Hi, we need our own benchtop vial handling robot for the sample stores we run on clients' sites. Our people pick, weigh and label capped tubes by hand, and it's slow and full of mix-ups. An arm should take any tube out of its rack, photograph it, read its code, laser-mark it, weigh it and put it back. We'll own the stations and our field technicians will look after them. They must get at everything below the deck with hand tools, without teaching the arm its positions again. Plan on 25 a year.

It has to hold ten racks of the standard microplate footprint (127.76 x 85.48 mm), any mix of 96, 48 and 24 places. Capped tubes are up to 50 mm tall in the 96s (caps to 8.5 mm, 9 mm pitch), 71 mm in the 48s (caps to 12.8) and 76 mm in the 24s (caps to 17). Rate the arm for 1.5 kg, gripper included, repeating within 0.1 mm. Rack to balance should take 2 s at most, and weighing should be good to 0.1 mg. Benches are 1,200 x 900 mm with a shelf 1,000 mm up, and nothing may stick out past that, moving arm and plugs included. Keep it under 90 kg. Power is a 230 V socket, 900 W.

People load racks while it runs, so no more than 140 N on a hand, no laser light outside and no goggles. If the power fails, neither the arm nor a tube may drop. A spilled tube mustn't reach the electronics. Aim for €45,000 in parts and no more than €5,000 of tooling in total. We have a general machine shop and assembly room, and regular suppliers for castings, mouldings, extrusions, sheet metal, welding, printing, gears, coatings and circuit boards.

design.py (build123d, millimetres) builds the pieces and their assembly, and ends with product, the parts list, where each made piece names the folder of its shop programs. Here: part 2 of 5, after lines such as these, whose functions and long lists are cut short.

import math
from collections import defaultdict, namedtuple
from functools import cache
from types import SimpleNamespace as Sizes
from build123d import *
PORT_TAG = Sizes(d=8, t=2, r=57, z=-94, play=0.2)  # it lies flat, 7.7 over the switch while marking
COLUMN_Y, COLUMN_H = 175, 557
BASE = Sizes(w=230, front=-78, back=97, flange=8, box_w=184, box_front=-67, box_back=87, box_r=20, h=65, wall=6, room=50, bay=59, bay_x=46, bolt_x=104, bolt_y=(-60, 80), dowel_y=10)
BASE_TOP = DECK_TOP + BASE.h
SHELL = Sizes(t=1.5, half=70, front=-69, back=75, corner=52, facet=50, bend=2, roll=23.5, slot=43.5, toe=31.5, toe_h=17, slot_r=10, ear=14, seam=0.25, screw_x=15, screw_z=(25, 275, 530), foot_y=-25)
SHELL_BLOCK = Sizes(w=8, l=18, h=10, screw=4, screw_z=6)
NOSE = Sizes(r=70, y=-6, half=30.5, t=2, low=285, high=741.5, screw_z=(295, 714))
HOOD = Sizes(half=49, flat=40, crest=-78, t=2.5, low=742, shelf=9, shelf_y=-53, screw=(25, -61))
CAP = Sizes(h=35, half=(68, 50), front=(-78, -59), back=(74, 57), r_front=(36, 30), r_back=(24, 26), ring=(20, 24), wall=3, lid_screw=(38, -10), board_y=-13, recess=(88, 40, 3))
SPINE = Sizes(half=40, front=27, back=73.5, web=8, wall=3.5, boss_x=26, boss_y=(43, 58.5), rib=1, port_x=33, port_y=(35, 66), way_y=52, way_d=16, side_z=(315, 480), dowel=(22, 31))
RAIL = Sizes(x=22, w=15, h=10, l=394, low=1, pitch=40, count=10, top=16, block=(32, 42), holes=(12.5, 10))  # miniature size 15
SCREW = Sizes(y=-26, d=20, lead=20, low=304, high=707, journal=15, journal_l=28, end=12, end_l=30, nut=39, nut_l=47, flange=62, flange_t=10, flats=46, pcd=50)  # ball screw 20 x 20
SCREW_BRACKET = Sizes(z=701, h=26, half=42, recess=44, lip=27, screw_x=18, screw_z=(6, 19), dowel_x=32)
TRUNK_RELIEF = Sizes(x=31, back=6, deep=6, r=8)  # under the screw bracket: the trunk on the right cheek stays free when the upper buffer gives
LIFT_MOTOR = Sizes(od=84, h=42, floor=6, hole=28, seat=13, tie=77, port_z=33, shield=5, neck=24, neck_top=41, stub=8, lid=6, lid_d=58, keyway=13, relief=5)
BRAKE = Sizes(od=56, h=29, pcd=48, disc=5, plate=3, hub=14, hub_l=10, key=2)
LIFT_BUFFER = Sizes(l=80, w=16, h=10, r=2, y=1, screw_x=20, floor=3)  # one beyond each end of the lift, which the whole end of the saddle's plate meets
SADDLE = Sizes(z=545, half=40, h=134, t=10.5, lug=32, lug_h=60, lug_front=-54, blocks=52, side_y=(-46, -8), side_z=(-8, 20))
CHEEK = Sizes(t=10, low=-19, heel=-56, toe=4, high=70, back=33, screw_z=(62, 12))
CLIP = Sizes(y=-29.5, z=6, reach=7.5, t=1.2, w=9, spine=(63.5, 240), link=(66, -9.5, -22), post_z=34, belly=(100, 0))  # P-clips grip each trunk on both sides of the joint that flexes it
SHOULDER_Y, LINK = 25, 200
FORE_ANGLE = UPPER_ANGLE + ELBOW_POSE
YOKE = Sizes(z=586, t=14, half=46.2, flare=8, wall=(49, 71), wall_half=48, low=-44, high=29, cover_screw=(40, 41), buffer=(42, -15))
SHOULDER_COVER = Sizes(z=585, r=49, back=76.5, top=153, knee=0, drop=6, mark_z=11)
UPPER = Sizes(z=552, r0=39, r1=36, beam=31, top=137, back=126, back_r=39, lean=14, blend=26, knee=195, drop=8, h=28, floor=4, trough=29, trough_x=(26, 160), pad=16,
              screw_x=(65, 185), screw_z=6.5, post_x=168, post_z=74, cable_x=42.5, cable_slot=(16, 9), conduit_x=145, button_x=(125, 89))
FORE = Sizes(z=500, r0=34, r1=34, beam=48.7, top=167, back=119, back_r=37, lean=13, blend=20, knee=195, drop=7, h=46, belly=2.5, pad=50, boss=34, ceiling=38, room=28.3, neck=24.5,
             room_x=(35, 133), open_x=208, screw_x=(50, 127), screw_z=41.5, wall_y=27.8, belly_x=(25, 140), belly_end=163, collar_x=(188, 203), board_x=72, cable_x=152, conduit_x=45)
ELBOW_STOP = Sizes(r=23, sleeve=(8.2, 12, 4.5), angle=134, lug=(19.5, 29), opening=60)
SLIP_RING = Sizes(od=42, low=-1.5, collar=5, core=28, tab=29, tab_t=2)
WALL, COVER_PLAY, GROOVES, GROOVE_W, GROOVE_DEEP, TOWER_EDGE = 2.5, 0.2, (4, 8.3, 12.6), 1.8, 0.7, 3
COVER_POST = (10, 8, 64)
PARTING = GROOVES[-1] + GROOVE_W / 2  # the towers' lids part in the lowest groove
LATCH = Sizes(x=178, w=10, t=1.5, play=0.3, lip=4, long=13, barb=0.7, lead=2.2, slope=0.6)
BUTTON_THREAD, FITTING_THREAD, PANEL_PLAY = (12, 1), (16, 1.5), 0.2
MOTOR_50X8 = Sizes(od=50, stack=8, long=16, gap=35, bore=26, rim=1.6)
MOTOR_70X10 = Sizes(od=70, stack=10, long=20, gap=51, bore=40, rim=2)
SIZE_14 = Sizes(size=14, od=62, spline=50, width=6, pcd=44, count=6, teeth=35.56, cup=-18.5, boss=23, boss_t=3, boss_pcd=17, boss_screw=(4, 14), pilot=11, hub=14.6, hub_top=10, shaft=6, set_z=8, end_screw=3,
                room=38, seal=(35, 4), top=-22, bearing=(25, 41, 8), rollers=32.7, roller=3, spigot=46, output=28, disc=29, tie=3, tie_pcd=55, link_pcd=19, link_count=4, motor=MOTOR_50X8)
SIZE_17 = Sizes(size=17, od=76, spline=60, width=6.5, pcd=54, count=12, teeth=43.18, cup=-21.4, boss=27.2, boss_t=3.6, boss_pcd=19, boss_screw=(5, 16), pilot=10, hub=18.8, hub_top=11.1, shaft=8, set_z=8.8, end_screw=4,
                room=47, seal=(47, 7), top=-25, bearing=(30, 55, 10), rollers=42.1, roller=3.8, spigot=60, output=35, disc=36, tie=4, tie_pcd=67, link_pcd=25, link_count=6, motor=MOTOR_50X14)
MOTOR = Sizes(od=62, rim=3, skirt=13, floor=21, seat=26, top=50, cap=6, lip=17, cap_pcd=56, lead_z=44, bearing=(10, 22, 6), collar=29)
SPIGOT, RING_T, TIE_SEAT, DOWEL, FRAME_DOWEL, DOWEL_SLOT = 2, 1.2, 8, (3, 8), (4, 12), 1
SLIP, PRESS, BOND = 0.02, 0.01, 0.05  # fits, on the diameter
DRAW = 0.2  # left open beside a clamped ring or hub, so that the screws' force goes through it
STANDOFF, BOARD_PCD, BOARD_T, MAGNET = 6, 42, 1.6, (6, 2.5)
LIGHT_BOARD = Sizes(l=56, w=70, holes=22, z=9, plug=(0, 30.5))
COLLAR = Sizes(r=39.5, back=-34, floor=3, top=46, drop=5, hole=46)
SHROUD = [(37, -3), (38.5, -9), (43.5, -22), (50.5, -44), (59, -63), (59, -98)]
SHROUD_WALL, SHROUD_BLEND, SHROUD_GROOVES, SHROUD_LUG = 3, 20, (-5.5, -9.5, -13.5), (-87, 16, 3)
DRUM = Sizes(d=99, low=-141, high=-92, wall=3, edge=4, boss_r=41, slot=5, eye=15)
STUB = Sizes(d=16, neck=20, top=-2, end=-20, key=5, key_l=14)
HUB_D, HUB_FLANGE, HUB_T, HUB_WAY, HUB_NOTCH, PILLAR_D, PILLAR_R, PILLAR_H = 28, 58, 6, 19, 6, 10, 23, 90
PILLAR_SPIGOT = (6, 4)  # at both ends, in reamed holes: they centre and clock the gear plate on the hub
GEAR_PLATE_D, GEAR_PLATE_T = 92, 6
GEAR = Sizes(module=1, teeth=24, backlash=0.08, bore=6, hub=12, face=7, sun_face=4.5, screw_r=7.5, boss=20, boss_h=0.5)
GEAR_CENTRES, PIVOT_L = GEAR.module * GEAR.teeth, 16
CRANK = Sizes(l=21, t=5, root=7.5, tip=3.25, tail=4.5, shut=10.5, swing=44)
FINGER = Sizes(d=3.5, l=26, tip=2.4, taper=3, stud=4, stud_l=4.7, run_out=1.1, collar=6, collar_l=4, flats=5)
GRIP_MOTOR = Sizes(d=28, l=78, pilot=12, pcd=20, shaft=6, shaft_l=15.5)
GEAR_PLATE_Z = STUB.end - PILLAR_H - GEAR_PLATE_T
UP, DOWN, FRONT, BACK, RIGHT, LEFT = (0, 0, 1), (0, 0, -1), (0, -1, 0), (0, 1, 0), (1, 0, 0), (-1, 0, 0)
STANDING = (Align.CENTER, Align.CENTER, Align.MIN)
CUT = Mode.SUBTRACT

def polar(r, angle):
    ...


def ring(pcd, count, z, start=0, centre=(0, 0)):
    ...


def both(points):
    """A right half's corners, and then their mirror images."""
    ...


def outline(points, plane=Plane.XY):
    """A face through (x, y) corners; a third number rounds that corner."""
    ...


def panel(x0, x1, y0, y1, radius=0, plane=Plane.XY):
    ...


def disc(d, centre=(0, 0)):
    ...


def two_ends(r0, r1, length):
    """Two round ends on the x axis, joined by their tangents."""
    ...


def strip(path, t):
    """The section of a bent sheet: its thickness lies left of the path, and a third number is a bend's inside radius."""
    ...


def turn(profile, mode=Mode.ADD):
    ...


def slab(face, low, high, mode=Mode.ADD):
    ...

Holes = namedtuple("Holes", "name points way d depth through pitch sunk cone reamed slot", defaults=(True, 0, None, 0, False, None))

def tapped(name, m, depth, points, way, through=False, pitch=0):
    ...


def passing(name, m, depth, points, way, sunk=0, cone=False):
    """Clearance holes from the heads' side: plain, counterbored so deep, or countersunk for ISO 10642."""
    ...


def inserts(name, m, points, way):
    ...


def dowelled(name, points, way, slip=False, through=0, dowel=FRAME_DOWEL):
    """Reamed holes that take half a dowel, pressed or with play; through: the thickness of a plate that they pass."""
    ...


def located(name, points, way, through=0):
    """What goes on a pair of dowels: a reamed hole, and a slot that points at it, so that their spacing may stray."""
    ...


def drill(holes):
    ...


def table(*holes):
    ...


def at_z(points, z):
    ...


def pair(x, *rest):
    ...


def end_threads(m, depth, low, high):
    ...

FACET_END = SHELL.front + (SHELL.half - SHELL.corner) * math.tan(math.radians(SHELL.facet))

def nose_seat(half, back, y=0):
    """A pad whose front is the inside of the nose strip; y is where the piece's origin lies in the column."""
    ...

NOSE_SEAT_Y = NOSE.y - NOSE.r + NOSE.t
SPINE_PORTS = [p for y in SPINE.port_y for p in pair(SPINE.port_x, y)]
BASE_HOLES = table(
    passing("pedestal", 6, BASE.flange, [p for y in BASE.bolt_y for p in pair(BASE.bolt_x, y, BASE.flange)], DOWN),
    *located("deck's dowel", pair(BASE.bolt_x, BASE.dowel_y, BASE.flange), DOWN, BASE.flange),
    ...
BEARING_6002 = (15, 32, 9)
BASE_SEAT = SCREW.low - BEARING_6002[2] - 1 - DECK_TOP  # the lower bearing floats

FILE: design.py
def make_arm_base():
    b, inner = BASE, BASE.box_w / 2 - BASE.wall
    with BuildPart() as base:
        slab(panel(-b.w / 2, b.w / 2, b.front, b.back, 10), 0, b.flange)
        with BuildSketch(Plane.XY.offset(b.flange)) as box:
            add(panel(-b.box_w / 2, b.box_w / 2, b.box_front, b.box_back, b.box_r))
            add(nose_seat(NOSE.r, 0))
            fillet([v for v in box.vertices() if abs(v.X) < b.box_w / 4 and abs(v.Y - b.box_front) < 0.01], 12)
        extrude(amount=b.h - b.flange)
        slab(panel(-inner, inner, b.box_front + b.wall, b.box_back - b.wall, b.box_r - b.wall), 0, b.room, CUT)
        for x0, x1 in ((b.bay_x, inner), (-inner, -b.bay_x)):
            slab(panel(x0, x1, b.box_front + b.wall, b.box_back - b.wall, b.box_r - b.wall), b.room, b.bay, CUT)
        slab(disc(BEARING_6002[1] + SLIP, (0, SCREW.y)), BASE_SEAT, b.h, CUT)
        slab(disc(SCREW_BRACKET.lip, (0, SCREW.y)), b.room, b.h, CUT)
        with Locations((0, SCREW.y, b.h - 0.5)):
            Cone(BEARING_6002[1] / 2, BEARING_6002[1] / 2 + 0.5, 0.5, align=STANDING, mode=CUT)
        drill(BASE_HOLES)
    return base.part


RAIL_Z = [RAIL.low + RAIL.l / 2 + (k - (RAIL.count - 1) / 2) * RAIL.pitch for k in range(RAIL.count)]
RIB_END = RAIL.low + RAIL.l
BRACKET_SCREWS = [p for z in SCREW_BRACKET.screw_z for p in pair(SCREW_BRACKET.screw_x, SCREW_BRACKET.z - BASE_TOP + z)]
SPINE_HOLES = table(
    tapped("rails", 3, SPINE.web, [p for z in RAIL_Z for p in pair(RAIL.x, SPINE.front, z)], BACK, through=True),
    passing("bracket", 5, SPINE.web, [(x, SPINE.front, z) for x, z in BRACKET_SCREWS], BACK),
    dowelled("bracket's dowels", pair(SCREW_BRACKET.dowel_x, SPINE.front, SCREW_BRACKET.z + SCREW_BRACKET.h / 2 - BASE_TOP), BACK),
    dowelled("base's dowels", pair(*SPINE.dowel, 0), UP),
    tapped("clip", 3, 7, [(SPINE.half, *CLIP.spine)], LEFT),
    Holes("key access", [(x, SPINE.back, z) for x, z in BRACKET_SCREWS], FRONT, 10, SPINE.wall),
    tapped("shells", 3, SPINE.wall, [p for z in SHELL.screw_z for p in pair(SHELL.screw_x, SPINE.back, z)], FRONT, through=True),
    Holes("trunks", [(SPINE.half, sum(SPINE.boss_y) / 2, z) for z in SPINE.side_z], LEFT, 14, 2 * SPINE.wall),  # a trunk's plugs pass before its split bush goes in
    tapped("base", 6, 16, at_z(SPINE_PORTS, 0), UP),
    tapped("cap", 6, 16, at_z(SPINE_PORTS[:2], COLUMN_H), DOWN))
SPINE_OUTSIDE = both([(SPINE.half, SPINE.front - SPINE.rib), (SPINE.half, SPINE.back, 2)])
SPINE_INSIDE = both([(x, y, 2) for x, y in ((SPINE.boss_x, SPINE.front + SPINE.web), (SPINE.boss_x, SPINE.boss_y[0]), (SPINE.half - SPINE.wall, SPINE.boss_y[0]),
                                             (SPINE.half - SPINE.wall, SPINE.boss_y[1]), (SPINE.boss_x, SPINE.boss_y[1]), (SPINE.boss_x, SPINE.back - SPINE.wall))])


def make_spine():
    rib = RAIL.x - RAIL.w / 2
    with BuildPart() as spine:
        slab(outline(SPINE_OUTSIDE) - outline(SPINE_INSIDE), 0, COLUMN_H)
        slab(panel(-SPINE.half, SPINE.half, 0, SPINE.front), 0, COLUMN_H, CUT)
        slab(panel(-rib, rib, SPINE.front - SPINE.rib, SPINE.front), 0, RIB_END)  # the rails lie against this rib
        drill(SPINE_HOLES)
    return spine.part


SHELL_PATH = [(SHELL.toe, SHELL.front), (SHELL.corner, SHELL.front, SHELL.bend), (SHELL.half, FACET_END, SHELL.bend), (SHELL.half, SHELL.back, SHELL.roll), (SHELL.seam, SHELL.back)]
SHELL_HOLES = table(passing("spine", 3, SHELL.t, [(SHELL.screw_x, SHELL.back, z) for z in SHELL.screw_z], FRONT),
                    passing("foot", 3, SHELL.t, [(SHELL.half, SHELL.foot_y, SHELL_BLOCK.screw_z)], LEFT))
EAR_START = 3  # along the facet, from its front corner


def make_right_shell():
    facet = Plane((SHELL.corner, SHELL.front, 0), (*polar(1, SHELL.facet), 0), (*polar(1, SHELL.facet - 90), 0))
    notch = panel(-SHELL.half, EAR_START + SHELL.ear, COLUMN_H - SHELL.ear, COLUMN_H) - disc(2 * SHELL.ear, (EAR_START + SHELL.ear, COLUMN_H - SHELL.ear))
    with BuildPart() as shell:
        slab(outline(strip(SHELL_PATH, SHELL.t)), 0, COLUMN_H)
        extrude(panel(-SHELL.slot, SHELL.slot, SHELL.toe_h, 2 * COLUMN_H, SHELL.slot_r, Plane.XZ), -SHELL.front, mode=CUT)
        extrude(facet * notch, SHELL.corner / 2, both=True, mode=CUT)
        drill(SHELL_HOLES)
    return shell.part


def make_left_shell():
    with BuildPart() as shell:
        add(make_right_shell())
        mirror(about=Plane.YZ, mode=Mode.REPLACE)
    return shell.part


SHELL_BLOCK_HOLES = table(passing("base", 3, SHELL_BLOCK.h, [(0, SHELL_BLOCK.screw, SHELL_BLOCK.h)], DOWN),
                          tapped("shell", 3, SHELL_BLOCK.w, [(SHELL_BLOCK.w / 2, -SHELL_BLOCK.screw, SHELL_BLOCK.screw_z)], LEFT, through=True))


def make_shell_block():
    with BuildPart() as block:  # takes the screw at a shell's foot
        Box(SHELL_BLOCK.w, SHELL_BLOCK.l, SHELL_BLOCK.h, align=STANDING)
        drill(SHELL_BLOCK_HOLES)
    return block.part


NOSE_ANGLE = math.degrees(math.asin(NOSE.half / NOSE.r))
NOSE_HOLES = table(passing("ends", 3, 2 * NOSE.t, [(0, -NOSE.r, z - NOSE.low) for z in NOSE.screw_z], BACK))


def make_nose_strip():
    with BuildPart() as nose:
        with BuildSketch():
            Circle(NOSE.r)
            Circle(NOSE.r - NOSE.t, mode=CUT)
            add(outline([(0, 0), *pair(*polar(2 * NOSE.r, NOSE_ANGLE - 90))]), mode=Mode.INTERSECT)
        extrude(amount=NOSE.high - NOSE.low)
        drill(NOSE_HOLES)
    return nose.part


HOOD_H = BASE_TOP + COLUMN_H - HOOD.low
HOOD_HOLES = table(inserts("cap", 3, pair(*HOOD.screw, HOOD_H), DOWN))


def hood_plan(inset, half, back):
    y = SHELL.front - HOOD.t + inset
    with BuildSketch() as plan:
        with BuildLine():
            ThreePointArc((-HOOD.flat, y), (0, HOOD.crest + inset), (HOOD.flat, y))
            Polyline((HOOD.flat, y), (half, y), (half, back), (-half, back), (-half, y), (-HOOD.flat, y))
        make_face()
    return plan.sketch


def make_hood():
    with BuildPart() as hood:
        slab(hood_plan(0, HOOD.half, SHELL.front), 0, HOOD_H)
        slab(hood_plan(HOOD.t, HOOD.half, 0), 0, HOOD_H - HOOD.shelf, CUT)
        slab(panel(-SHELL.slot + 0.3, SHELL.slot - 0.3, SHELL.front, HOOD.shelf_y), HOOD_H - HOOD.shelf, HOOD_H)
        for x in (SHELL.slot - 0.3 - HOOD.t, 0.3 - SHELL.slot):  # ribs between the shells' edges
            slab(panel(x, x + HOOD.t, SHELL.front, SHELL.front + 5), 0, HOOD_H)
        for g in GROOVES:
            slab(panel(-SHELL.half, SHELL.half, 2 * HOOD.crest, SHELL.front) - hood_plan(GROOVE_DEEP, SHELL.half, 0), HOOD_H - g - GROOVE_W, HOOD_H - g, CUT)
        drill(HOOD_HOLES)
    return hood.part


def cap_section(z, inset=0):
    half, front, back, r_front, r_back = (a + (b - a) * z / CAP.h for a, b in (CAP.half, CAP.front, CAP.back, CAP.r_front, CAP.r_back))
    return outline(both([(half - inset, front + inset, r_front - inset), (half - inset, back - inset, r_back - inset)]), Plane.XY.offset(z))


LID_SEAT = CAP.ring[1] + 3
CAP_HOLES = table(
    passing("spine", 6, CAP.wall, at_z(SPINE_PORTS[:2], CAP.wall), DOWN),
    passing("hood", 3, CAP.wall, pair(*HOOD.screw, CAP.wall), DOWN),
    Holes("cable way", [(0, SPINE.way_y, CAP.wall)], DOWN, SPINE.way_d, CAP.wall),
    inserts("board", 3, [(0, CAP.board_y + y, LIGHT_BOARD.z) for y in (LIGHT_BOARD.holes, -LIGHT_BOARD.holes)], DOWN),
    inserts("lid", 3, pair(*CAP.lid_screw, LID_SEAT), DOWN))
LID_HOLES = table(passing("cap", 3, CAP.h - CAP.recess[2] - LID_SEAT, pair(*CAP.lid_screw, CAP.h - CAP.recess[2]), DOWN))


def make_cap():
    with BuildPart() as cap:
        loft([cap_section(0), cap_section(CAP.ring[0])], ruled=True)
        loft([cap_section(CAP.wall, CAP.wall), cap_section(CAP.ring[0], CAP.wall)], ruled=True, mode=CUT)
        for bosses in (CAP_HOLES["board"], CAP_HOLES["lid"]):
            with Locations(*at_z(bosses.points, 0)):
                Cylinder(4.5, bosses.points[0][2], align=STANDING)
        drill(CAP_HOLES)
    return cap.part


def make_light_ring():
    with BuildPart() as light:
        loft([cap_section(z) for z in CAP.ring], ruled=True)
        with BuildSketch():
            with Locations((0, CAP.board_y)):
                RectangleRounded(LIGHT_BOARD.l, LIGHT_BOARD.w, 10)
            hole, slot = pair(*CAP.lid_screw)  # one of the cap's bosses locates it, and the other may stray
            with Locations(hole):
                Circle(4.7)
            with Locations(slot):
                SlotCenterToCenter(2 * DOWEL_SLOT, 9.4)
        extrude(amount=CAP.h, mode=CUT)
    return light.part


def make_cap_lid():
    with BuildPart() as lid:
        loft([cap_section(CAP.ring[1]), cap_section(CAP.h)], ruled=True)
        fillet(lid.edges().group_by(Axis.Z)[-1], 3)
        loft([cap_section(CAP.ring[1], 5), cap_section(LID_SEAT, 5)], ruled=True, mode=CUT)
        with BuildSketch(Plane.XY.offset(CAP.h)):
            with Locations((0, CAP.lid_screw[1])):
                SlotOverall(CAP.recess[0], CAP.recess[1])
        extrude(amount=-CAP.recess[2], mode=CUT)
        drill(LID_HOLES)
    return lid.part


# ================================================================ lift
def seat(d, mouth, floor, lead=0.5):
    """The half section of a bore with a lead-in at its mouth."""
    way = math.copysign(1, floor - mouth)
    return [(0, mouth), (d / 2 + lead, mouth), (d / 2, mouth + way * lead), (d / 2, floor), (0, floor)]


SCREW_BRACKET_BACK = SPINE.front - SCREW.y
SCREW_BRACKET_HOLES = table(
    tapped("motor", 3, 10, ring(LIFT_MOTOR.tie, 4, SCREW_BRACKET.h, 45), DOWN),
    tapped("buffer", 4, 9, pair(LIFT_BUFFER.screw_x, LIFT_BUFFER.y - SCREW.y, 0), UP),
    tapped("spine", 5, 14, [p for z in SCREW_BRACKET.screw_z for p in pair(SCREW_BRACKET.screw_x, SCREW_BRACKET_BACK, z)], FRONT),
    *located("dowel", pair(SCREW_BRACKET.dowel_x, SCREW_BRACKET_BACK, SCREW_BRACKET.h / 2), FRONT),
    tapped("nose", 3, 8, [(0, NOSE_SEAT_Y - SCREW.y, NOSE.screw_z[1] - SCREW_BRACKET.z)], BACK))


def bracket_relief():
    return panel(TRUNK_RELIEF.x, 2 * SCREW_BRACKET.half, -NOSE.r, TRUNK_RELIEF.back, TRUNK_RELIEF.r)


def make_screw_bracket():
    b = SCREW_BRACKET
    with BuildPart() as bracket:
        with BuildSketch():
            add(outline(both([(22, -52), (b.half, -25, 10), (b.half, SCREW_BRACKET_BACK, 2)])))
            add(nose_seat(NOSE.r, 0, SCREW.y) + panel(-NOSE.r, NOSE.r, 0, NOSE.r), mode=Mode.INTERSECT)
        extrude(amount=b.h)
        turn(seat(b.recess, b.h, b.h - SPIGOT - DRAW), CUT)
        turn(seat(BEARING_6002[1], b.h - SPIGOT - DRAW, SCREW.high - b.z), CUT)
        Hole(b.lip / 2)
        slab(bracket_relief(), 0, TRUNK_RELIEF.deep, CUT)
        drill(SCREW_BRACKET_HOLES)
    return bracket.part


def stator_seat(motor, floor, shoulder, top):
    return [((motor.od + BOND) / 2, top, 0.5), ((motor.od + BOND) / 2, shoulder), (motor.od / 2 - 1.2, shoulder), (motor.od / 2 - 1.2, floor)]


LIFT_HOUSING_PROFILE = [(LIFT_MOTOR.hole / 2, -SPIGOT), ((SCREW_BRACKET.recess - SLIP) / 2, -SPIGOT, 0.5), ((SCREW_BRACKET.recess - SLIP) / 2, DRAW), (LIFT_MOTOR.od / 2, DRAW, 0.5), (LIFT_MOTOR.od / 2, LIFT_MOTOR.h, 0.5),
                        *stator_seat(MOTOR_70X10, LIFT_MOTOR.floor, LIFT_MOTOR.seat, LIFT_MOTOR.h), (LIFT_MOTOR.hole / 2, LIFT_MOTOR.floor)]
LIFT_HOUSING_HOLES = table(passing("ties", 3, LIFT_MOTOR.h, ring(LIFT_MOTOR.tie, 4, LIFT_MOTOR.h, 45), DOWN),
                           Holes("leads and key", [(LIFT_MOTOR.od / 2, 0, LIFT_MOTOR.port_z)], LEFT, 11, 9))


def make_lift_motor_housing():
    with BuildPart() as housing:
        turn(LIFT_HOUSING_PROFILE)
        drill(LIFT_HOUSING_HOLES)
    return housing.part


BRAKE_Z = LIFT_MOTOR.h + LIFT_MOTOR.shield
SCREW_END = SCREW.high + SCREW.journal_l - SCREW_BRACKET.z - SCREW_BRACKET.h  # where the screw's drive end starts in the motor
MAGNET_GAP = 2.5  # from the magnet to the driver board, whose encoder chip hangs under it
LIFT_HUB_TOP = BRAKE_Z + BRAKE.h + LIFT_MOTOR.lid + STANDOFF - MAGNET_GAP


def magnet_pocket(top):
    return [((MAGNET[0] + BOND) / 2, top), ((MAGNET[0] + BOND) / 2, top - MAGNET[1]), (0, top - MAGNET[1])]


def lift_hub_profile():
    m, rotor, low = LIFT_MOTOR, (MOTOR_70X10.bore - 0.03) / 2, LIFT_MOTOR.seat - 2
    stub, bore = (m.stub - SLIP) / 2, (SCREW.end + SLIP) / 2
    return [(bore, SCREW_END, 0.3), (rotor + 2, SCREW_END, 0.3), (rotor + 2, low), (rotor, low), (rotor, low + MOTOR_70X10.stack + 4, 0.5), (m.neck / 2, low + MOTOR_70X10.stack + 4),
            (m.neck / 2, m.neck_top + 3, 0.5), (stub, m.neck_top + 3), (stub, LIFT_HUB_TOP, 0.3), *magnet_pocket(LIFT_HUB_TOP), (0, SCREW_END + SCREW.end_l + 2), (bore, SCREW_END + SCREW.end_l + 2)]


LIFT_KEY = Sizes(w=4, l=10, deep=2.5, z=SCREW_END + 6, r=SCREW.end / 2)  # DIN 6885 A 4 x 4 x 10: it carries the torque of motor and brake into the screw
LIFT_KEYWAY_TO, KEYWAY_END = LIFT_KEY.r + 1.8, SCREW_END + LIFT_MOTOR.keyway
LIFT_HUB_HOLES = table(tapped("set screw", 4, (LIFT_MOTOR.neck - SCREW.end) / 2 + 1, [(LIFT_MOTOR.neck / 2, 0, LIFT_MOTOR.port_z)], LEFT, through=True),
                       Holes("room for the broach's chips", [(MOTOR_70X10.bore / 2, 0, KEYWAY_END)], LEFT, LIFT_MOTOR.relief, MOTOR_70X10.bore))
BRAKE_KEY = Sizes(w=BRAKE.key, l=8, deep=1.2, z=BRAKE_Z + BRAKE.hub_l / 2, r=LIFT_MOTOR.stub / 2)  # DIN 6885 A 2 x 2 x 8
WRIST_KEY = Sizes(w=STUB.key, l=STUB.key_l, deep=3, z=(STUB.top + STUB.end) / 2, r=STUB.d / 2)  # DIN 6885 A 5 x 5 x 14


def keyseat(key, z):
    with BuildSketch(Plane.YZ.offset(key.r - key.deep)) as slot:
        with Locations((0, z)):
            SlotOverall(key.l, key.w, rotation=90)
    extrude(slot.sketch, key.deep, mode=CUT)


def make_lift_rotor_hub():
    with BuildPart() as hub:
        turn(lift_hub_profile())
        keyseat(BRAKE_KEY, BRAKE_KEY.z)
        slab(panel(0, LIFT_KEYWAY_TO, -LIFT_KEY.w / 2, LIFT_KEY.w / 2), SCREW_END, KEYWAY_END, CUT)
        drill(LIFT_HUB_HOLES)
    return hub.part


SHIELD_PROFILE = [(LIFT_MOTOR.neck / 2 + 1, -SPIGOT), (MOTOR_70X10.od / 2, -SPIGOT, 0.5), (MOTOR_70X10.od / 2, 0), (LIFT_MOTOR.od / 2, 0, 0.5), (LIFT_MOTOR.od / 2, LIFT_MOTOR.shield, 0.5), (LIFT_MOTOR.neck / 2 + 1, LIFT_MOTOR.shield, 0.5)]
SHIELD_HOLES = table(passing("ties", 3, LIFT_MOTOR.shield, ring(LIFT_MOTOR.tie, 4, LIFT_MOTOR.shield, 45), DOWN),
                     tapped("brake", 3, LIFT_MOTOR.shield + SPIGOT, ring(BRAKE.pcd, 3, LIFT_MOTOR.shield, 60), DOWN, through=True))


def make_brake_shield():
    with BuildPart() as shield:  # the brake's disc rubs on its top
        turn(SHIELD_PROFILE)
        drill(SHIELD_HOLES)
    return shield.part


BRAKE_LID_HOLES = table(passing("brake", 3, LIFT_MOTOR.lid, ring(BRAKE.pcd, 3, LIFT_MOTOR.lid, 60), DOWN),
                        tapped("standoffs", 3, LIFT_MOTOR.lid, ring(BOARD_PCD, 3, LIFT_MOTOR.lid), DOWN, through=True))


def make_brake_lid():
    with BuildPart() as lid:
        Cylinder(LIFT_MOTOR.lid_d / 2, LIFT_MOTOR.lid, align=STANDING)
        Hole(LIFT_MOTOR.stub)
        drill(BRAKE_LID_HOLES)
    return lid.part


SADDLE_BACK = SPINE.front - RAIL.top
SADDLE_FRONT = SADDLE_BACK - SADDLE.t
BLOCK_AT = [p for z in (-SADDLE.blocks, SADDLE.blocks) for p in pair(RAIL.x, z)]
BLOCK_SCREWS = [p for z in (RAIL.holes[1], -RAIL.holes[1]) for p in pair(RAIL.holes[0], z)]
NUT_SCREWS = [polar(SCREW.pcd / 2, a) for a in (30, 150, 210, 330)]
CHEEK_SCREWS = [(y, z) for y in SADDLE.side_y for z in SADDLE.side_z]
CHEEK_DOWELS = [(y, sum(SADDLE.side_z) / 2) for y in SADDLE.side_y]
SADDLE_HOLES = table(
    passing("blocks", 3, SADDLE.t, [(x + u, SADDLE_FRONT, z + v) for x, z in BLOCK_AT for u, v in BLOCK_SCREWS], BACK),
    tapped("nut", 5, 12, [(x, SCREW.y + y, -SADDLE.lug_h / 2) for x, y in NUT_SCREWS], UP),
    tapped("right cheek", 5, 12, [(SADDLE.lug, y, z) for y, z in CHEEK_SCREWS], LEFT),
    tapped("left cheek", 5, 12, [(-SADDLE.lug, y, z) for y, z in CHEEK_SCREWS], RIGHT),
    dowelled("right dowels", [(SADDLE.lug, y, z) for y, z in CHEEK_DOWELS], LEFT),
    dowelled("left dowels", [(-SADDLE.lug, y, z) for y, z in CHEEK_DOWELS], RIGHT))


def make_saddle():
    s = SADDLE
    with BuildPart() as saddle:
        extrude(panel(-s.half, s.half, -s.h / 2, s.h / 2, 3, Plane.XZ.offset(-SADDLE_BACK)), s.t)
        extrude(panel(-s.lug, s.lug, -s.lug_h / 2, s.lug_h / 2, 2, Plane.XZ.offset(-SADDLE_FRONT)), SADDLE_FRONT - s.lug_front)
        slab(disc(SCREW.nut + 0.5, (0, SCREW.y)), -s.lug_h / 2, s.lug_h / 2, CUT)
        drill(SADDLE_HOLES)
    return saddle.part


CHEEK_FRONT, CHEEK_X, CHEEK_DOWEL_Z = SHOULDER_Y + YOKE.wall[1] - COLUMN_Y, SADDLE.lug + CHEEK.t / 2, sum(CHEEK.screw_z) / 2
CHEEK_HOLES = table(  # the cheek lies flat: x along the column's y, y up
    passing("saddle", 5, CHEEK.t, at_z(CHEEK_SCREWS, CHEEK.t), DOWN),
    *located("saddle's dowel", at_z(CHEEK_DOWELS, CHEEK.t), DOWN, CHEEK.t),
    tapped("clip", 3, CHEEK.t, [(CLIP.y, CLIP.z, CHEEK.t)], DOWN, through=True),
    tapped("yoke", 5, 16, [(CHEEK_FRONT, y, CHEEK.t / 2) for y in CHEEK.screw_z], RIGHT),
    dowelled("yoke's dowel", [(CHEEK_FRONT, CHEEK_DOWEL_Z, CHEEK.t / 2)], RIGHT))


def make_cheek():
    c = CHEEK
    corners = [(CHEEK_FRONT, c.toe), (c.heel, c.low), (SADDLE_FRONT, c.low), (SADDLE_FRONT, c.back), (SADDLE_FRONT + c.back - c.high, c.high), (CHEEK_FRONT, c.high)]
    with BuildPart() as cheek:
        slab(outline([(*p, 2) for p in corners]), 0, c.t)
        drill(CHEEK_HOLES)
    return cheek.part


# ================================================================ rotary drives
def foot(s):
    """The crossed roller bearing's underside, which the link clamps."""
    return s.top - s.bearing[2]


def drive_z(s, pad):
    """The height of a drive's origin over a link whose pad lies at that height."""
    return pad - SPIGOT - foot(s)


SHOULDER_Z, ELBOW_Z, WRIST_Z = drive_z(SIZE_17, YOKE.z + YOKE.t), drive_z(SIZE_14, UPPER.z + UPPER.pad), drive_z(SIZE_14, FORE.z + FORE.pad)


def gear_housing_profile(s):
    low, face, bearing = foot(s) + DRAW, foot(s) + SPIGOT + DRAW, s.bearing[1] / 2
    lip = [(s.room / 2, s.top + 2), (s.seal[0] / 2, s.top + 2)] if s.seal[0] < s.room else []  # the outer ring is clamped between like shoulders
    return [(bearing, low, 0.4), ((s.spigot - SLIP) / 2, low, 0.4), ((s.spigot - SLIP) / 2, face), (s.od / 2, face, 0.5), (s.od / 2, MOTOR.rim, 0.5), (s.spline / 2, MOTOR.rim, 0.4),
            (s.spline / 2, 0), (s.room / 2, 0), *lip, (s.seal[0] / 2, s.top), (bearing, s.top)]


def gear_housing_holes(s):
    return table(tapped("spline", 3, 8, ring(s.pcd, s.count, 0, 180 / s.count), DOWN),
                 passing("ties", s.tie, MOTOR.rim - foot(s) - SPIGOT - DRAW, ring(s.tie_pcd, 4, MOTOR.rim, 45), DOWN),
                 dowelled("dowel", [(s.tie_pcd / 2, 0, foot(s) + SPIGOT + DRAW)], UP, slip=True, dowel=DOWEL))


def make_gear_housing(s):
    with BuildPart() as housing:
        turn(gear_housing_profile(s))
        drill(gear_housing_holes(s))
    return housing.part


MOTOR_SEAT = MOTOR.bearing[1] + SLIP  # the outer rings are set with retaining compound


def motor_housing_profile(s):
    m, bearing = MOTOR, MOTOR_SEAT / 2
    flange = [(s.od / 2, m.skirt + 3, 0.5), (m.od / 2, m.skirt + 3)] if s.od > m.od else []
    return [(s.spline / 2, m.rim, 0.4), (s.od / 2, m.rim, 0.5), *flange, (m.od / 2, m.top, 0.5), *stator_seat(s.motor, m.floor, m.seat, m.top),
            (bearing, m.floor, 0.3), (bearing, m.floor - m.bearing[2]), (m.lip / 2, m.floor - m.bearing[2]), (m.lip / 2, m.skirt), (s.spline / 2, m.skirt)]


def motor_housing_holes(s):
    return table(tapped("ties", s.tie, 8, ring(s.tie_pcd, 4, MOTOR.rim, 45), UP),
                 tapped("cap", 3, 8, ring(MOTOR.cap_pcd, 4, MOTOR.top, 45), DOWN),
                 tapped("grease port", 4, (s.od - s.spline) / 2 + 1, [(s.od / 2, 0, s.set_z)], LEFT, through=True),
                 Holes("leads", [(-MOTOR.od / 2, 0, MOTOR.lead_z)], RIGHT, 7, 8))


def make_motor_housing(s):
    with BuildPart() as housing:
        turn(motor_housing_profile(s))
        drill(motor_housing_holes(s))
    return housing.part


CAP_TOP, REAR_BEARING = MOTOR.top + MOTOR.cap, MOTOR.top - SPIGOT
MOTOR_CAP_PROFILE = [(MOTOR_SEAT / 2, REAR_BEARING, 0.3), (MOTOR_50X8.od / 2, REAR_BEARING, 0.5), (MOTOR_50X8.od / 2, MOTOR.top), (MOTOR.od / 2, MOTOR.top, 0.3), (MOTOR.od / 2, CAP_TOP, 0.3),
                     (MOTOR.lip / 2, CAP_TOP), (MOTOR.lip / 2, REAR_BEARING + MOTOR.bearing[2] + DRAW), (MOTOR_SEAT / 2, REAR_BEARING + MOTOR.bearing[2] + DRAW)]
COVER_SCREW_Z = MOTOR.top + MOTOR.cap / 2
MOTOR_CAP_HOLES = table(passing("housing", 3, MOTOR.cap, ring(MOTOR.cap_pcd, 4, CAP_TOP, 45), DOWN),
                        tapped("standoffs", 3, MOTOR.cap + SPIGOT, ring(BOARD_PCD, 3, CAP_TOP, 180), DOWN, through=True),
                        tapped("left cover screw", 3, 7, [(0, MOTOR.od / 2, COVER_SCREW_Z)], FRONT),
                        tapped("right cover screw", 3, 7, [(0, -MOTOR.od / 2, COVER_SCREW_Z)], BACK))


def make_motor_cap():
    with BuildPart() as cap:
        turn(MOTOR_CAP_PROFILE)
        drill(MOTOR_CAP_HOLES)
    return cap.part


ROTOR_TOP, FLAT_DEEP, FLAT_L = CAP_TOP + STANDOFF - MAGNET_GAP, 0.5, 4


def rotor_shaft_profile(s):
    m, end, rotor = MOTOR, (s.shaft - SLIP) / 2, (s.motor.bore - 0.03) / 2
    journal, free, shoulder = (m.bearing[0] + PRESS) / 2, m.bearing[0] / 2 - 0.2, m.bearing[0] / 2 + 1.5
    low, high, front, rear = m.seat - 2, m.seat + s.motor.stack + 2, m.floor - m.bearing[2], REAR_BEARING + m.bearing[2]
    return [(0, DRAW), (end, DRAW, 0.3), (end, s.hub_top), (free, s.hub_top), (free, front - 1), (journal, front), (journal, m.floor), (shoulder, m.floor), (shoulder, m.floor + 1), (m.collar / 2, m.floor + 1, 0.3),
            (m.collar / 2, low), (rotor, low), (rotor, high, 0.5), (shoulder, high), (shoulder, REAR_BEARING), (journal, REAR_BEARING), (journal, rear), (free, rear + 1), (free, ROTOR_TOP, 0.3), *magnet_pocket(ROTOR_TOP)]


def rotor_shaft_holes(s):
    return table(tapped("end screw", s.end_screw, s.end_screw + 5, [(0, 0, DRAW)], UP))

def make_rotor_shaft(s):
    with BuildPart() as shaft:
        turn(rotor_shaft_profile(s))
        slab(panel(s.shaft / 2 - FLAT_DEEP, s.shaft, -s.shaft, s.shaft), s.hub_top - FLAT_L - 0.3, s.hub_top - 0.3, CUT)
        drill(rotor_shaft_holes(s))
    return shaft.part


def clamp_disc_profile(s):
    pilot = (s.pilot - SLIP) / 2
    return [(0, s.top - SPIGOT), (pilot, s.top - SPIGOT, 0.4), (pilot, s.top), (s.disc / 2, s.top, 0.3), (s.disc / 2, s.cup - 0.6), (s.boss / 2, s.cup), (pilot, s.cup), (pilot, s.cup + 2.5, 0.4), (0, s.cup + 2.5)]


def clamp_disc_holes(s):
    return table(passing("flexspline", s.boss_screw[0], s.cup - s.top, ring(s.boss_pcd, 6, s.cup), DOWN))


def make_clamp_disc(s):
    with BuildPart() as clamp:
        turn(clamp_disc_profile(s))
        drill(clamp_disc_holes(s))
    return clamp.part


def washer_ring_holes(s):
    return table(passing("flexspline", s.boss_screw[0], RING_T, ring(s.boss_pcd, 6, RING_T), DOWN))


def make_washer_ring(s):
    with BuildPart() as washer:
        Cylinder(s.boss / 2 + 1, RING_T, align=STANDING)
        Hole(s.pilot / 2 - 1)
        drill(washer_ring_holes(s))
    return washer.part


def output_profile(s, lower):
    """An output shaft's half section: its lower end, then seal land, bearing journal and the seat of the clamp disc."""
    journal, top, pilot = (s.bearing[0] + PRESS) / 2, s.top - DRAW, s.pilot / 2
    return [*lower, ((s.output - SLIP) / 2, foot(s)), (journal, foot(s)), (journal, top, 0.4), (pilot, top, 0.3), (pilot, s.top - SPIGOT - 0.5), (0, s.top - SPIGOT - 0.5)]


def link_screws(s, z):
    return ring(s.link_pcd, s.link_count, z, 180 / s.link_count)


def link_output(s, end):
    holes = table(tapped("flexspline", s.boss_screw[0], 9, ring(s.boss_pcd, 6, s.top - DRAW), DOWN), tapped("link", 4, 9, link_screws(s, end), UP),
                  Holes("dowel", [(s.link_pcd / 2, 0, end)], UP, DOWEL[0], DOWEL[1] - 3, through=False, reamed=True))
    return Sizes(profile=output_profile(s, [(0, end), ((s.output - SLIP) / 2, end, 0.8)]), holes=holes, end=end)


SHOULDER_OUTPUT = link_output(SIZE_17, UPPER.z + UPPER.h - SPIGOT - SHOULDER_Z)
ELBOW_OUTPUT = link_output(SIZE_14, FORE.z + FORE.h - SPIGOT - ELBOW_Z)
WRIST_DROP = FORE.z - WRIST_Z
STUB_END = WRIST_DROP + STUB.end + DRAW
WRIST_OUTPUT = Sizes(
    profile=output_profile(SIZE_14, [(0, STUB_END), ((STUB.d - SLIP) / 2, STUB_END, 0.8), ((STUB.d - SLIP) / 2, WRIST_DROP + STUB.top), (STUB.neck / 2, WRIST_DROP + STUB.top, 0.3),
                                     (STUB.neck / 2, foot(SIZE_14) - 12), ((SIZE_14.output - SLIP) / 2, foot(SIZE_14) - 12, 0.8)]),
    holes=table(ELBOW_OUTPUT.holes["flexspline"], tapped("gripper", 6, 13, [(0, 0, STUB_END)], UP)))


def make_output_shaft(output):
    with BuildPart() as shaft:
        turn(output.profile)
        drill(output.holes)
    return shaft.part


def make_wrist_shaft():
    with BuildPart() as shaft:
        add(make_output_shaft(WRIST_OUTPUT))
        keyseat(WRIST_KEY, WRIST_DROP + WRIST_KEY.z)
    return shaft.part


def drive_seat(s, x, pad, low):
    """A link's seat for a drive: the housing's recess, the seal's bore and the way for the output shaft."""
    for profile in (seat(s.spigot, pad, pad - SPIGOT), seat(s.seal[0], pad - SPIGOT, pad - SPIGOT - s.seal[1] - 1), seat(s.output + 2, pad, low, 0.1)):
        revolve(outline(profile, Plane((x, 0, 0), RIGHT, FRONT)), Axis((x, 0, 0), UP), mode=CUT)


def link_holes(s, top, low, sunk):
    floor = top - SPIGOT
    return [passing("output", 4, floor - low, link_screws(s, low), UP, sunk=sunk), Holes("dowel", [(s.link_pcd / 2, 0, floor)], DOWN, DOWEL[0] + 0.05, 4, through=False, reamed=True)]


def tie_holes(s, x, pad, low):
    """The screws that draw a drive down on its link, and the dowel that takes its torque."""
    return [passing("ties", s.tie, pad - low, ring(s.tie_pcd, 4, low, 45, (x, 0)), UP, sunk=pad - low - TIE_SEAT),
            dowelled("drive's dowel", ring(s.tie_pcd, 1, pad, -90 if s is SIZE_17 else 0, (x, 0)), DOWN, dowel=DOWEL)]


# ================================================================ links and covers
YOKE_HOLES = table(
    *tie_holes(SIZE_17, 0, YOKE.t, 0),
    passing("cover", 3, YOKE.t, pair(*YOKE.cover_screw, 0), UP, sunk=3),
    passing("cheeks", 5, YOKE.wall[1] - YOKE.wall[0], [p for z in CHEEK.screw_z for p in pair(CHEEK_X, YOKE.wall[0], SADDLE.z - YOKE.z + z)], BACK, sunk=6),
    *located("cheek's dowel", pair(CHEEK_X, YOKE.wall[1], SADDLE.z - YOKE.z + CHEEK_DOWEL_Z), FRONT),
    tapped("buffers", 4, 12, pair(YOKE.buffer[0], YOKE.wall[0], YOKE.buffer[1]), BACK))


def make_yoke():
    y = YOKE
    with BuildPart() as yoke:
        with BuildSketch():
            Circle(SIZE_17.od / 2)
            add(outline(both([(SIZE_17.od / 2, 0), (SIZE_17.od / 2, y.flare, 10), (y.half, 2 * y.flare, 4), (y.half, y.wall[0])])))
        extrude(amount=y.t)
        slab(panel(-y.wall_half, y.wall_half, *y.wall), y.low, y.high)
        drive_seat(SIZE_17, 0, y.t, 0)
        drill(YOKE_HOLES)
    return yoke.part


def roof(c, tip, down, plane=Plane.XZ, high=50):
    """A band of that height on a cover's top, which falls from its knee to its tip, lowered by down."""
    line = [(-LINK, c.top - down), (c.knee, c.top - down), (tip + 5, c.top - down - c.drop * (tip + 5 - c.knee) / (tip - c.knee))]
    return outline([*line, *[(x, z + high) for x, z in reversed(line)]], plane)


def grooves(c, tip, core, plane=Plane.XZ):
    """The three fine grooves under a cover's top edge."""
    with BuildPart() as bands:
        for g in GROOVES:
            extrude(roof(c, tip, g + GROOVE_W, plane, GROOVE_W), LINK / 2, both=True)
        add(core, mode=CUT)
    return bands.part


def top_edges(part, c):
    return [e for e in part.edges() if min(v.Z for v in e.vertices()) > c.top - c.drop - 0.1 and abs(e.center().Y) + abs(e.center().X - c.knee) > 1]


def flank_edges(part, c):
    """Round the beam's top, and up both corners of the tower's back."""
    above = [e for e in part.edges() if c.beam - 0.1 < min(v.Z for v in e.vertices()) < c.top / 2]
    return [e for e in above if abs(e.center().Y) > 1 or e.center().X < 0]


SIDE_VIEW = Plane((0, 0, 0), FRONT, LEFT)
SHOULDER_BOSS_Z = YOKE.z + YOKE.t - SHOULDER_COVER.z
SHOULDER_COVER_HOLES = table(inserts("yoke", 3, pair(*YOKE.cover_screw, SHOULDER_BOSS_Z), UP))


def shoulder_body(inset):
    c = SHOULDER_COVER
    with BuildPart() as body:
        slab(disc(2 * (c.r - inset)) + panel(inset - c.r, c.r - inset, 0, c.back + 10), 0, c.top + 1)
        extrude(roof(c, c.r, inset, SIDE_VIEW), c.r + 1, both=True, mode=CUT)
    return body.part


def make_shoulder_cover():
    c, (x, y) = SHOULDER_COVER, YOKE.cover_screw
    with BuildPart() as cover:
        add(shoulder_body(0))
        fillet([e for e in cover.edges() if min(v.Z for v in e.vertices()) > c.top / 2 and math.hypot(e.center().X, min(e.center().Y, 0)) > c.r / 2], 1.5)
        add(shoulder_body(WALL), mode=CUT)
        add(grooves(c, c.r, shoulder_body(GROOVE_DEEP), SIDE_VIEW), mode=CUT)
        for side in (1, -1):  # screw bosses
            slab(panel(*sorted((side * (x - 4.5), side * (c.r - 1))), y - 4.5, y + 4.5, 1), SHOULDER_BOSS_Z, SHOULDER_BOSS_Z + 12)
        slab(Pos(0, COLUMN_Y - SHOULDER_Y) * hood_plan(-2, SHELL.half, 0), 0, c.top, CUT)
        slab(panel(-SHELL.half, SHELL.half, YOKE.wall[0] - 0.3, 2 * c.back), 0, YOKE.z + YOKE.high + 0.3 - c.z, CUT)
        with BuildSketch(Plane.XZ.offset(c.r - GROOVE_DEEP - 0.3)):  # the shoulder's zero mark: a tick between two arrows
            for side in (1, -1):
                add(outline([(side * 2, c.mark_z), (side * 6, c.mark_z + 3), (side * 6, c.mark_z - 3)]))
            add(panel(-0.5, 0.5, c.mark_z - 4, c.mark_z + 4))
        extrude(amount=2, mode=CUT)
        drill(SHOULDER_COVER_HOLES)
    return cover.part


def arm_body(c, inset):
    """A link cover's body: a beam that sweeps up into a tower over the next joint."""
    axis, high = c.back + c.back_r, c.top + 5
    scoop = [(c.back_r - inset, high), (c.back_r + c.lean - inset, c.beam - inset, c.blend + inset), (1.5 * LINK, c.beam - inset), (1.5 * LINK, high)]
    with BuildPart() as body:
        slab(two_ends(c.r0 - inset, c.r1 - inset, LINK), 0, c.top + 1)
        revolve(outline(scoop, Plane.YZ.offset(axis)), Axis((axis, 0, 0), UP), 180, mode=CUT)
        extrude(roof(c, LINK + c.r1, inset), c.r0 + 1, both=True, mode=CUT)
    return body.part


def flank(c, x, z, side, inset=0):
    """A point on a link's side, and the way into it."""
    lean = math.asin((c.r0 - c.r1) / LINK)
    way = Vector(-math.sin(lean), -side * math.cos(lean), 0)
    return tuple(Vector(x, side * (c.r0 - x * math.sin(lean)) / math.cos(lean), z) + way * inset), tuple(way)


def cover_holes(c, tower_screw):
    spots = [*[(x, c.screw_z) for x in c.screw_x], tower_screw]
    return table(*[passing(name, 3, WALL + 0.1, [flank(c, x, z, side)[0] for x, z in spots], flank(c, 0, 0, side)[1]) for name, side in (("left", 1), ("right", -1))])


def flank_threads(c):
    return [tapped(name + " cover screws", 3, 7, [flank(c, x, c.screw_z, side, WALL + COVER_PLAY)[0] for x in c.screw_x], flank(c, 0, 0, side)[1]) for name, side in (("left", 1), ("right", -1))]


def link_plan(c):
    return two_ends(c.r0 - WALL - COVER_PLAY, c.r1 - WALL - COVER_PLAY, LINK)


def arm_skin(c):
    with BuildPart() as skin:
        add(arm_body(c, 0))
        fillet(flank_edges(skin, c) + top_edges(skin, c), TOWER_EDGE)
        add(grooves(c, LINK + c.r1, arm_body(c, GROOVE_DEEP)), mode=CUT)
    return skin.part


def latch_plane(c, side):
    """Across a tower's wall at its lid's latch: x inward from the outside, y up from the parting."""
    point, way = flank(c, LATCH.x, c.top - PARTING, side)
    return Plane(point, way, Vector(way).cross(Vector(UP)))


def arm_cover(c, opening, holes):
    with BuildPart() as cover:
        add(arm_skin(c))
        add(arm_body(c, WALL), mode=CUT)
        extrude(roof(c, LINK + c.r1, PARTING), c.r0 + 1, both=True, mode=CUT)
        for side in (1, -1):  # the latches' pockets
            extrude(panel(WALL - LATCH.barb - LATCH.play, WALL + 1, -LATCH.long - LATCH.lead - 1, LATCH.slope * LATCH.barb - LATCH.long, plane=latch_plane(c, side)), LATCH.w / 2 + 1, both=True, mode=CUT)
        slab(disc(opening), 0, c.beam, CUT)
        drill(holes)
    return cover.part


def make_tower_lid(c):
    """It pulls off, to reach the driver board and to lift out the drive: its two barbs are ramped both ways, and let go at about 20 N."""
    back, crest, tip = WALL + LATCH.play, WALL - LATCH.barb, -LATCH.long - LATCH.lead
    hook = [(back + LATCH.t, 0), (back, 0), (back, LATCH.slope * (back - crest) - LATCH.long), (crest, -LATCH.long), (crest, -LATCH.long - 0.4), (back, tip), (back + LATCH.t, tip)]
    with BuildPart() as lip:
        extrude(roof(c, LINK + c.r1, PARTING + LATCH.lip, high=LATCH.lip + 1), c.r0 + 1, both=True)
        add(arm_body(c, back), mode=Mode.INTERSECT)
    with BuildPart() as lid:
        add(arm_skin(c))
        extrude(roof(c, LINK + c.r1, PARTING), c.r0 + 1, both=True, mode=Mode.INTERSECT)
        add(lip.part)
        add(arm_body(c, back + LATCH.t), mode=CUT)
        for side in (1, -1):
            extrude(outline(hook, latch_plane(c, side)), LATCH.w / 2, both=True)
    return lid.part


UPPER_COVER_HOLES = cover_holes(UPPER, (UPPER.post_x, UPPER.post_z))
FORE_COVER_HOLES = cover_holes(FORE, (LINK, COVER_SCREW_Z - WRIST_DROP))


def make_upper_arm_cover():
    with BuildPart() as cover:
        add(arm_cover(UPPER, SIZE_17.output + 2, UPPER_COVER_HOLES))
        with BuildSketch():  # passes the trunk with its plugs
            with Locations((UPPER.cable_x, 0)):
                SlotOverall(*UPPER.cable_slot, rotation=90)
        extrude(amount=UPPER.beam, mode=CUT)
    return cover.part


def make_forearm_cover():
    with BuildPart() as cover:
        add(arm_cover(FORE, ELBOW_STOP.opening, FORE_COVER_HOLES))
    return cover.part


POST_SEATS = [flank(UPPER, UPPER.post_x, 0, side, WALL + COVER_PLAY + COVER_POST[1] / 2)[0] for side in (1, -1)]
LINK_CLIP = Pos(*CLIP.link[:2], UPPER.floor) * Rot(0, 0, CLIP.link[2] - 90) * Pos(-CLIP.reach, 0)
UPPER_HOLES = table(
    *link_holes(SIZE_17, UPPER.h, 0, 8), *tie_holes(SIZE_14, LINK, UPPER.pad, 0), *flank_threads(UPPER),
    passing("posts", 3, UPPER.pad, POST_SEATS, UP, sunk=4),
    tapped("elbow stop", 5, 9.2, [(LINK - ELBOW_STOP.r, 0, 0)], UP),
    tapped("clip", 3, UPPER.floor, at_z([tuple(LINK_CLIP.position)], 0), UP, through=True),
    Holes("conduit", [(UPPER.conduit_x, 0, 0)], UP, FITTING_THREAD[0] + PANEL_PLAY, UPPER.floor),
    Holes("buttons", [(x, 0, 0) for x in UPPER.button_x], UP, BUTTON_THREAD[0] + PANEL_PLAY, UPPER.floor))


def make_upper_link():
    u = UPPER
    with BuildPart() as link:
        slab(link_plan(u), 0, u.h)
        slab(panel(u.trough_x[1], 2 * LINK, -u.r0, u.r0), u.pad, u.h, CUT)
        slab(panel(u.trough_x[0], u.trough_x[1] - 4, -u.trough, u.trough, 8), u.floor, u.h, CUT)
        slab(panel(u.trough_x[1] - 30, LINK, -u.trough, u.trough), u.pad, u.h, CUT)
        turn(seat(SIZE_17.output, u.h, u.h - SPIGOT), CUT)
        drive_seat(SIZE_14, LINK, u.pad, 0)
        drill(UPPER_HOLES)
    return link.part


COVER_POST_HOLES = table(tapped("link", 3, 10, [(0, 0, 0)], UP), tapped("cover", 3, COVER_POST[1], [(0, COVER_POST[1] / 2, UPPER.post_z - UPPER.pad)], FRONT, through=True),
                         tapped("clip", 3, COVER_POST[0], [(-COVER_POST[0] / 2, 0, CLIP.post_z)], RIGHT, through=True))


def make_cover_post():
    with BuildPart() as post:
        Box(*COVER_POST, align=STANDING)
        drill(COVER_POST_HOLES)
    return post.part


BELLY_SCREWS = [(x, s * FORE.wall_y) for x in FORE.belly_x for s in (1, -1)]
COLLAR_SCREWS = [(x, s * FORE.wall_y) for x in FORE.collar_x for s in (1, -1)]
FORE_HOLES = table(
    *link_holes(SIZE_14, FORE.h, FORE.boss, 0), *tie_holes(SIZE_14, LINK, FORE.pad, FORE.boss), *flank_threads(FORE),
    tapped("slip ring", 3, 8, [(LINK - SLIP_RING.tab, 0, FORE.boss)], UP),
    tapped("belly plate and collar", 3, 9, at_z(BELLY_SCREWS + COLLAR_SCREWS, FORE.belly), UP),
    tapped("standoffs", 3, FORE.h - FORE.ceiling, ring(BOARD_PCD, 3, FORE.h, 0, (FORE.board_x, 0)), DOWN, through=True),
    Holes("cable way", [(FORE.cable_x, 0, FORE.h)], DOWN, 20, FORE.h - FORE.boss))


def make_forearm_link():
    f, stop = FORE, ELBOW_STOP
    half = 180 - stop.angle - math.degrees(math.asin(stop.sleeve[1] / 2 / stop.r))
    with BuildPart() as link:
        slab(link_plan(f), f.belly, f.pad)
        slab(panel(-f.r0, LINK - f.r1, -f.r0, f.r0), f.h, f.pad, CUT)
        with BuildSketch(Plane.XY.offset(f.h)):  # the lug that meets the elbow's stop, just past either end of its range
            Circle(stop.lug[1])
            Circle(stop.lug[0], mode=CUT)
            add(outline([(0, 0), polar(2 * f.r0, -half), polar(2 * f.r0, half)]), mode=Mode.INTERSECT)
        extrude(amount=f.pad - f.h)
        slab(two_ends(f.neck, f.neck, LINK + f.r1), f.belly, f.boss, CUT)
        slab(panel(f.open_x, 2 * LINK, -f.r0, f.r0), f.belly, f.boss, CUT)
        slab(panel(*f.room_x, -f.room, f.room, 6.5), f.belly, f.ceiling, CUT)
        turn(seat(SIZE_14.output, f.h, f.h - SPIGOT), CUT)
        drive_seat(SIZE_14, LINK, f.pad, f.boss)
        drill(FORE_HOLES)
    return link.part


BELLY_CLIP = Pos(*CLIP.belly, FORE.belly) * Rot(0, 0, -90) * Pos(-CLIP.reach, 0)
BELLY_HOLES = table(passing("link", 3, FORE.belly, at_z(BELLY_SCREWS, 0), UP), passing("clip", 3, FORE.belly, at_z([tuple(BELLY_CLIP.position)], 0), UP),
                    Holes("conduit", [(FORE.conduit_x, 0, 0)], UP, FITTING_THREAD[0] + PANEL_PLAY, FORE.belly))


def make_belly_plate():
    with BuildPart() as plate:  # it ends before the collar, and comes off by itself
        slab(link_plan(FORE) & panel(-LINK, FORE.belly_end - 0.5, -LINK, LINK), 0, FORE.belly)
        drill(BELLY_HOLES)
    return plate.part


# ================================================================ gripper
SHROUD_TOP = SHROUD[0][1]
SHROUD_SCREWS = [(x - LINK, y) for x, y in COLLAR_SCREWS]
SHROUD_HOLES = table(passing("link", 3, SHROUD_WALL + COLLAR.floor + FORE.belly, at_z(SHROUD_SCREWS, SHROUD_TOP - SHROUD_WALL), UP))


def make_collar():
    c, inner, pad = COLLAR, FORE.r1 + COVER_PLAY, FORE.r1 - WALL - 0.5
    with BuildPart() as collar:
        slab(disc(2 * c.r) + panel(c.back, 0, -c.r, c.r) & panel(c.back, c.r, -c.r - 1, c.r + 1), -c.floor, c.top + 1)
        slab(disc(2 * inner) + panel(-c.r, 0, -inner, inner), 0, c.top + 1, CUT)
        extrude(roof(Sizes(top=c.top, knee=0, drop=c.drop), c.r, 0), c.r + 1, both=True, mode=CUT)
        slab(disc(2 * pad) + panel(FORE.belly_end - LINK, 0, -pad, pad), 0, FORE.belly)  # bears on the link
        Hole(c.hole / 2)
        drill(SHROUD_HOLES)
    return collar.part


def shroud_section(inset):
    points = [(r - inset, z) for r, z in SHROUD]
    with BuildSketch(Plane.XZ) as section:
        with BuildLine():
            Spline(*points[:-1])
            Polyline(*points[-2:], (0, points[-1][1]), (0, SHROUD_TOP), points[0])
        make_face()
        fillet(section.vertices().sort_by_distance((*points[-2], 0))[0], SHROUD_BLEND - inset)
    return section.sketch


TAG_AT = Rot(0, 0, -FORE_ANGLE) * Pos(PORT_TAG.r, 0, PORT_TAG.z)


def make_shroud():
    z, high, proud = SHROUD_LUG
    with BuildPart() as shroud:
        revolve(shroud_section(0), Axis.Z)
        with BuildSketch(Plane.YZ.rotated((0, 0, -FORE_ANGLE))):
            with Locations((0, z)):
                RectangleRounded(high, high, 4)
        extrude(amount=SHROUD[-1][0] + proud)
        revolve(shroud_section(SHROUD_WALL) - panel(0, LINK, SHROUD_TOP - SHROUD_WALL, 0, plane=Plane.XZ), Axis.Z, mode=CUT)
        for g in SHROUD_GROOVES:
            revolve(panel(0, LINK, g - GROOVE_W, g, plane=Plane.XZ) - shroud_section(GROOVE_DEEP), Axis.Z, mode=CUT)
        with BuildSketch(Plane(TAG_AT)):  # the port switch's tag slides into the lug from inside
            SlotCenterPoint((-PORT_TAG.d / 2, 0), (0, 0), PORT_TAG.d + 2 * PORT_TAG.play)
        extrude(amount=PORT_TAG.t + 2 * PORT_TAG.play, mode=CUT)
        Hole(COLLAR.hole / 2)
        drill(SHROUD_HOLES)
    return shroud.part


HUB_PROFILE = [(STUB.d / 2, STUB.end, 0.3), (HUB_FLANGE / 2, STUB.end, 0.5), (HUB_FLANGE / 2, STUB.end + HUB_T, 0.5), (HUB_D / 2, STUB.end + HUB_T), (HUB_D / 2, STUB.top, 0.5), (STUB.d / 2, STUB.top, 0.5)]
HUB_HOLES = table(Holes("pillars", ring(2 * PILLAR_R, 4, STUB.end + HUB_T, 45), DOWN, PILLAR_SPIGOT[0], HUB_T, reamed=True))
KEYWAY_TO = WRIST_KEY.r + 2.3


def make_gripper_hub():
    with BuildPart() as hub:
        turn(HUB_PROFILE)
        slab(panel(0, KEYWAY_TO, -STUB.key / 2, STUB.key / 2), STUB.end, STUB.top, CUT)
        with BuildSketch(Plane.XY.offset(STUB.end)):  # the gripper's lead is laid in from the side
            SlotCenterPoint((-HUB_FLANGE / 2, 0), (-HUB_WAY, 0), HUB_NOTCH)
        extrude(amount=HUB_T, mode=CUT)
        drill(HUB_HOLES)
    return hub.part


SPIGOT_R, PILLAR_ENDS = (PILLAR_SPIGOT[0] - SLIP) / 2, (-PILLAR_SPIGOT[1], PILLAR_H + PILLAR_SPIGOT[1])
PILLAR_PROFILE = [(0, PILLAR_ENDS[0]), (SPIGOT_R, PILLAR_ENDS[0], 0.5), (SPIGOT_R, 0), (PILLAR_D / 2, 0, 0.2), (PILLAR_D / 2, PILLAR_H, 0.2), (SPIGOT_R, PILLAR_H), (SPIGOT_R, PILLAR_ENDS[1], 0.5), (0, PILLAR_ENDS[1])]
PILLAR_HOLES = end_threads(4, 15, *PILLAR_ENDS)


def make_pillar():
    with BuildPart() as pillar:
        turn(PILLAR_PROFILE)
        drill(PILLAR_HOLES)
    return pillar.part


GEAR_PLATE_HOLES = table(
    Holes("pillars", ring(2 * PILLAR_R, 4, 0, 45), UP, PILLAR_SPIGOT[0], GEAR_PLATE_T, reamed=True),
    passing("motor", 3, GEAR_PLATE_T, ring(GRIP_MOTOR.pcd, 4, 0, 45), UP, cone=True),
    tapped("pivots", 5, GEAR_PLATE_T, ring(2 * GEAR_CENTRES, 4, 0), UP, through=True),
    tapped("drum", 3, GEAR_PLATE_T, ring(2 * DRUM.boss_r, 4, 0, 45), UP, through=True),
    Holes("motor pilot", [(0, 0, 0)], UP, GRIP_MOTOR.pilot, GEAR_PLATE_T, reamed=True))


def make_gear_plate():
    with BuildPart() as plate:
        Cylinder(GEAR_PLATE_D / 2, GEAR_PLATE_T, align=STANDING)
        drill(GEAR_PLATE_HOLES)
    return plate.part


GEAR_TIP = GEAR.module * (GEAR.teeth / 2 + 1)


def gear_teeth():
    """Involute teeth, 20 degrees, with a tooth on +x."""
    pitch_r, pressure = GEAR.module * GEAR.teeth / 2, math.radians(20)
    base, root = pitch_r * math.cos(pressure), pitch_r - 1.25 * GEAR.module
    involute = lambda a: math.tan(a) - a
    half = lambda r: math.degrees((math.pi * GEAR.module / 2 - GEAR.backlash) / (2 * pitch_r) + involute(pressure) - involute(math.acos(min(base / r, 1))))
    radii, step = (base, pitch_r, GEAR_TIP), 360 / GEAR.teeth
    with BuildSketch() as teeth:
        with BuildLine():
            for a in (k * step for k in range(GEAR.teeth)):
                rise, fall = [polar(r, a - half(r)) for r in radii], [polar(r, a + half(r)) for r in reversed(radii)]
                ThreePointArc(*rise)
                ThreePointArc(rise[-1], polar(GEAR_TIP, a), fall[0])
                ThreePointArc(*fall)
                Polyline(fall[-1], polar(root, a + half(base) + 0.6), polar(root, a + step - half(base) - 0.6), polar(base, a + step - half(base)))
        make_face()
    return teeth.sketch


def gear_blank(bore, low, face, high):
    boss = [(GEAR.boss / 2, 0), (GEAR.boss / 2, low)] if low else []
    return [(bore / 2, 0, 0.3), *boss, (GEAR_TIP, low), (GEAR_TIP, face), (GEAR.hub / 2, face), (GEAR.hub / 2, high, 0.3), (bore / 2, high, 0.3)]


SUN_H = GRIP_MOTOR.shaft_l - GEAR_PLATE_T - 0.5
SUN_PROFILE = gear_blank(GRIP_MOTOR.shaft, 0, GEAR.sun_face, SUN_H)
SUN_HOLES = table(tapped("set screw", 3, (GEAR.hub - GRIP_MOTOR.shaft) / 2 + 1, [(GEAR.hub / 2, 0, (GEAR.sun_face + SUN_H) / 2)], LEFT, through=True))
FINGER_GEAR_PROFILE = gear_blank(GEAR.bore, GEAR.boss_h, GEAR.face, PIVOT_L - CRANK.t - 0.2)
CRANK_ANGLE = 180 - CRANK.shut
GEAR_PHASE = 180 / GEAR.teeth
FINGER_GEAR_HOLES = table(tapped("crank", 3, GEAR.face, ring(2 * GEAR.screw_r, 2, 0, CRANK_ANGLE - GEAR_PHASE), UP, through=True))


def spur_gear(profile, holes):
    with BuildPart() as gear:
        turn(profile)
        slab(gear_teeth(), 0, PIVOT_L, Mode.INTERSECT)
        drill(holes)
    return gear.part


def make_sun_gear():
    return spur_gear(SUN_PROFILE, SUN_HOLES)


def make_finger_gear():
    return spur_gear(FINGER_GEAR_PROFILE, FINGER_GEAR_HOLES)


CRANK_HOLES = table(passing("gear", 3, CRANK.t, pair(GEAR.screw_r, 0, 0), UP, cone=True), Holes("pivot", [(0, 0, 0)], UP, GEAR.bore, CRANK.t, reamed=True),
                    tapped("finger", FINGER.stud, CRANK.t, [(CRANK.l, 0, 0)], UP, through=True)._replace(sunk=(FINGER.stud + 0.2, FINGER.run_out)))


def make_crank():
    lobe = GEAR.screw_r + 1
    with BuildPart() as crank:
        with BuildSketch():
            for angle in (0, 180):
                add(two_ends(CRANK.root, CRANK.tail, lobe), rotation=angle)
            with Locations((lobe, 0)):
                add(two_ends(CRANK.tail, CRANK.tip, CRANK.l - lobe))
        extrude(amount=CRANK.t)
        drill(CRANK_HOLES)
    return crank.part


FINGER_PROFILE = [(0, -FINGER.l), (FINGER.tip / 2, -FINGER.l), (FINGER.d / 2, FINGER.taper - FINGER.l), (FINGER.d / 2, -FINGER.collar_l - 0.5), (FINGER.collar / 2, -FINGER.collar_l),
                  (FINGER.collar / 2, 0), (FINGER.stud / 2, 0), (FINGER.stud / 2, FINGER.stud_l, 0.3), (0, FINGER.stud_l)]


def make_finger():
    with BuildPart() as finger:
        turn(FINGER_PROFILE)
        for side in (1, -1):  # spanner flats
            slab(panel(*sorted((side * FINGER.flats / 2, side * FINGER.collar)), -FINGER.collar, FINGER.collar), -FINGER.l, 0, CUT)
    return finger.part


DRUM_HOLES = table(passing("gear plate", 3, GEAR_PLATE_Z - DRUM.low, ring(2 * DRUM.boss_r, 4, DRUM.low, 45), UP, sunk=10))
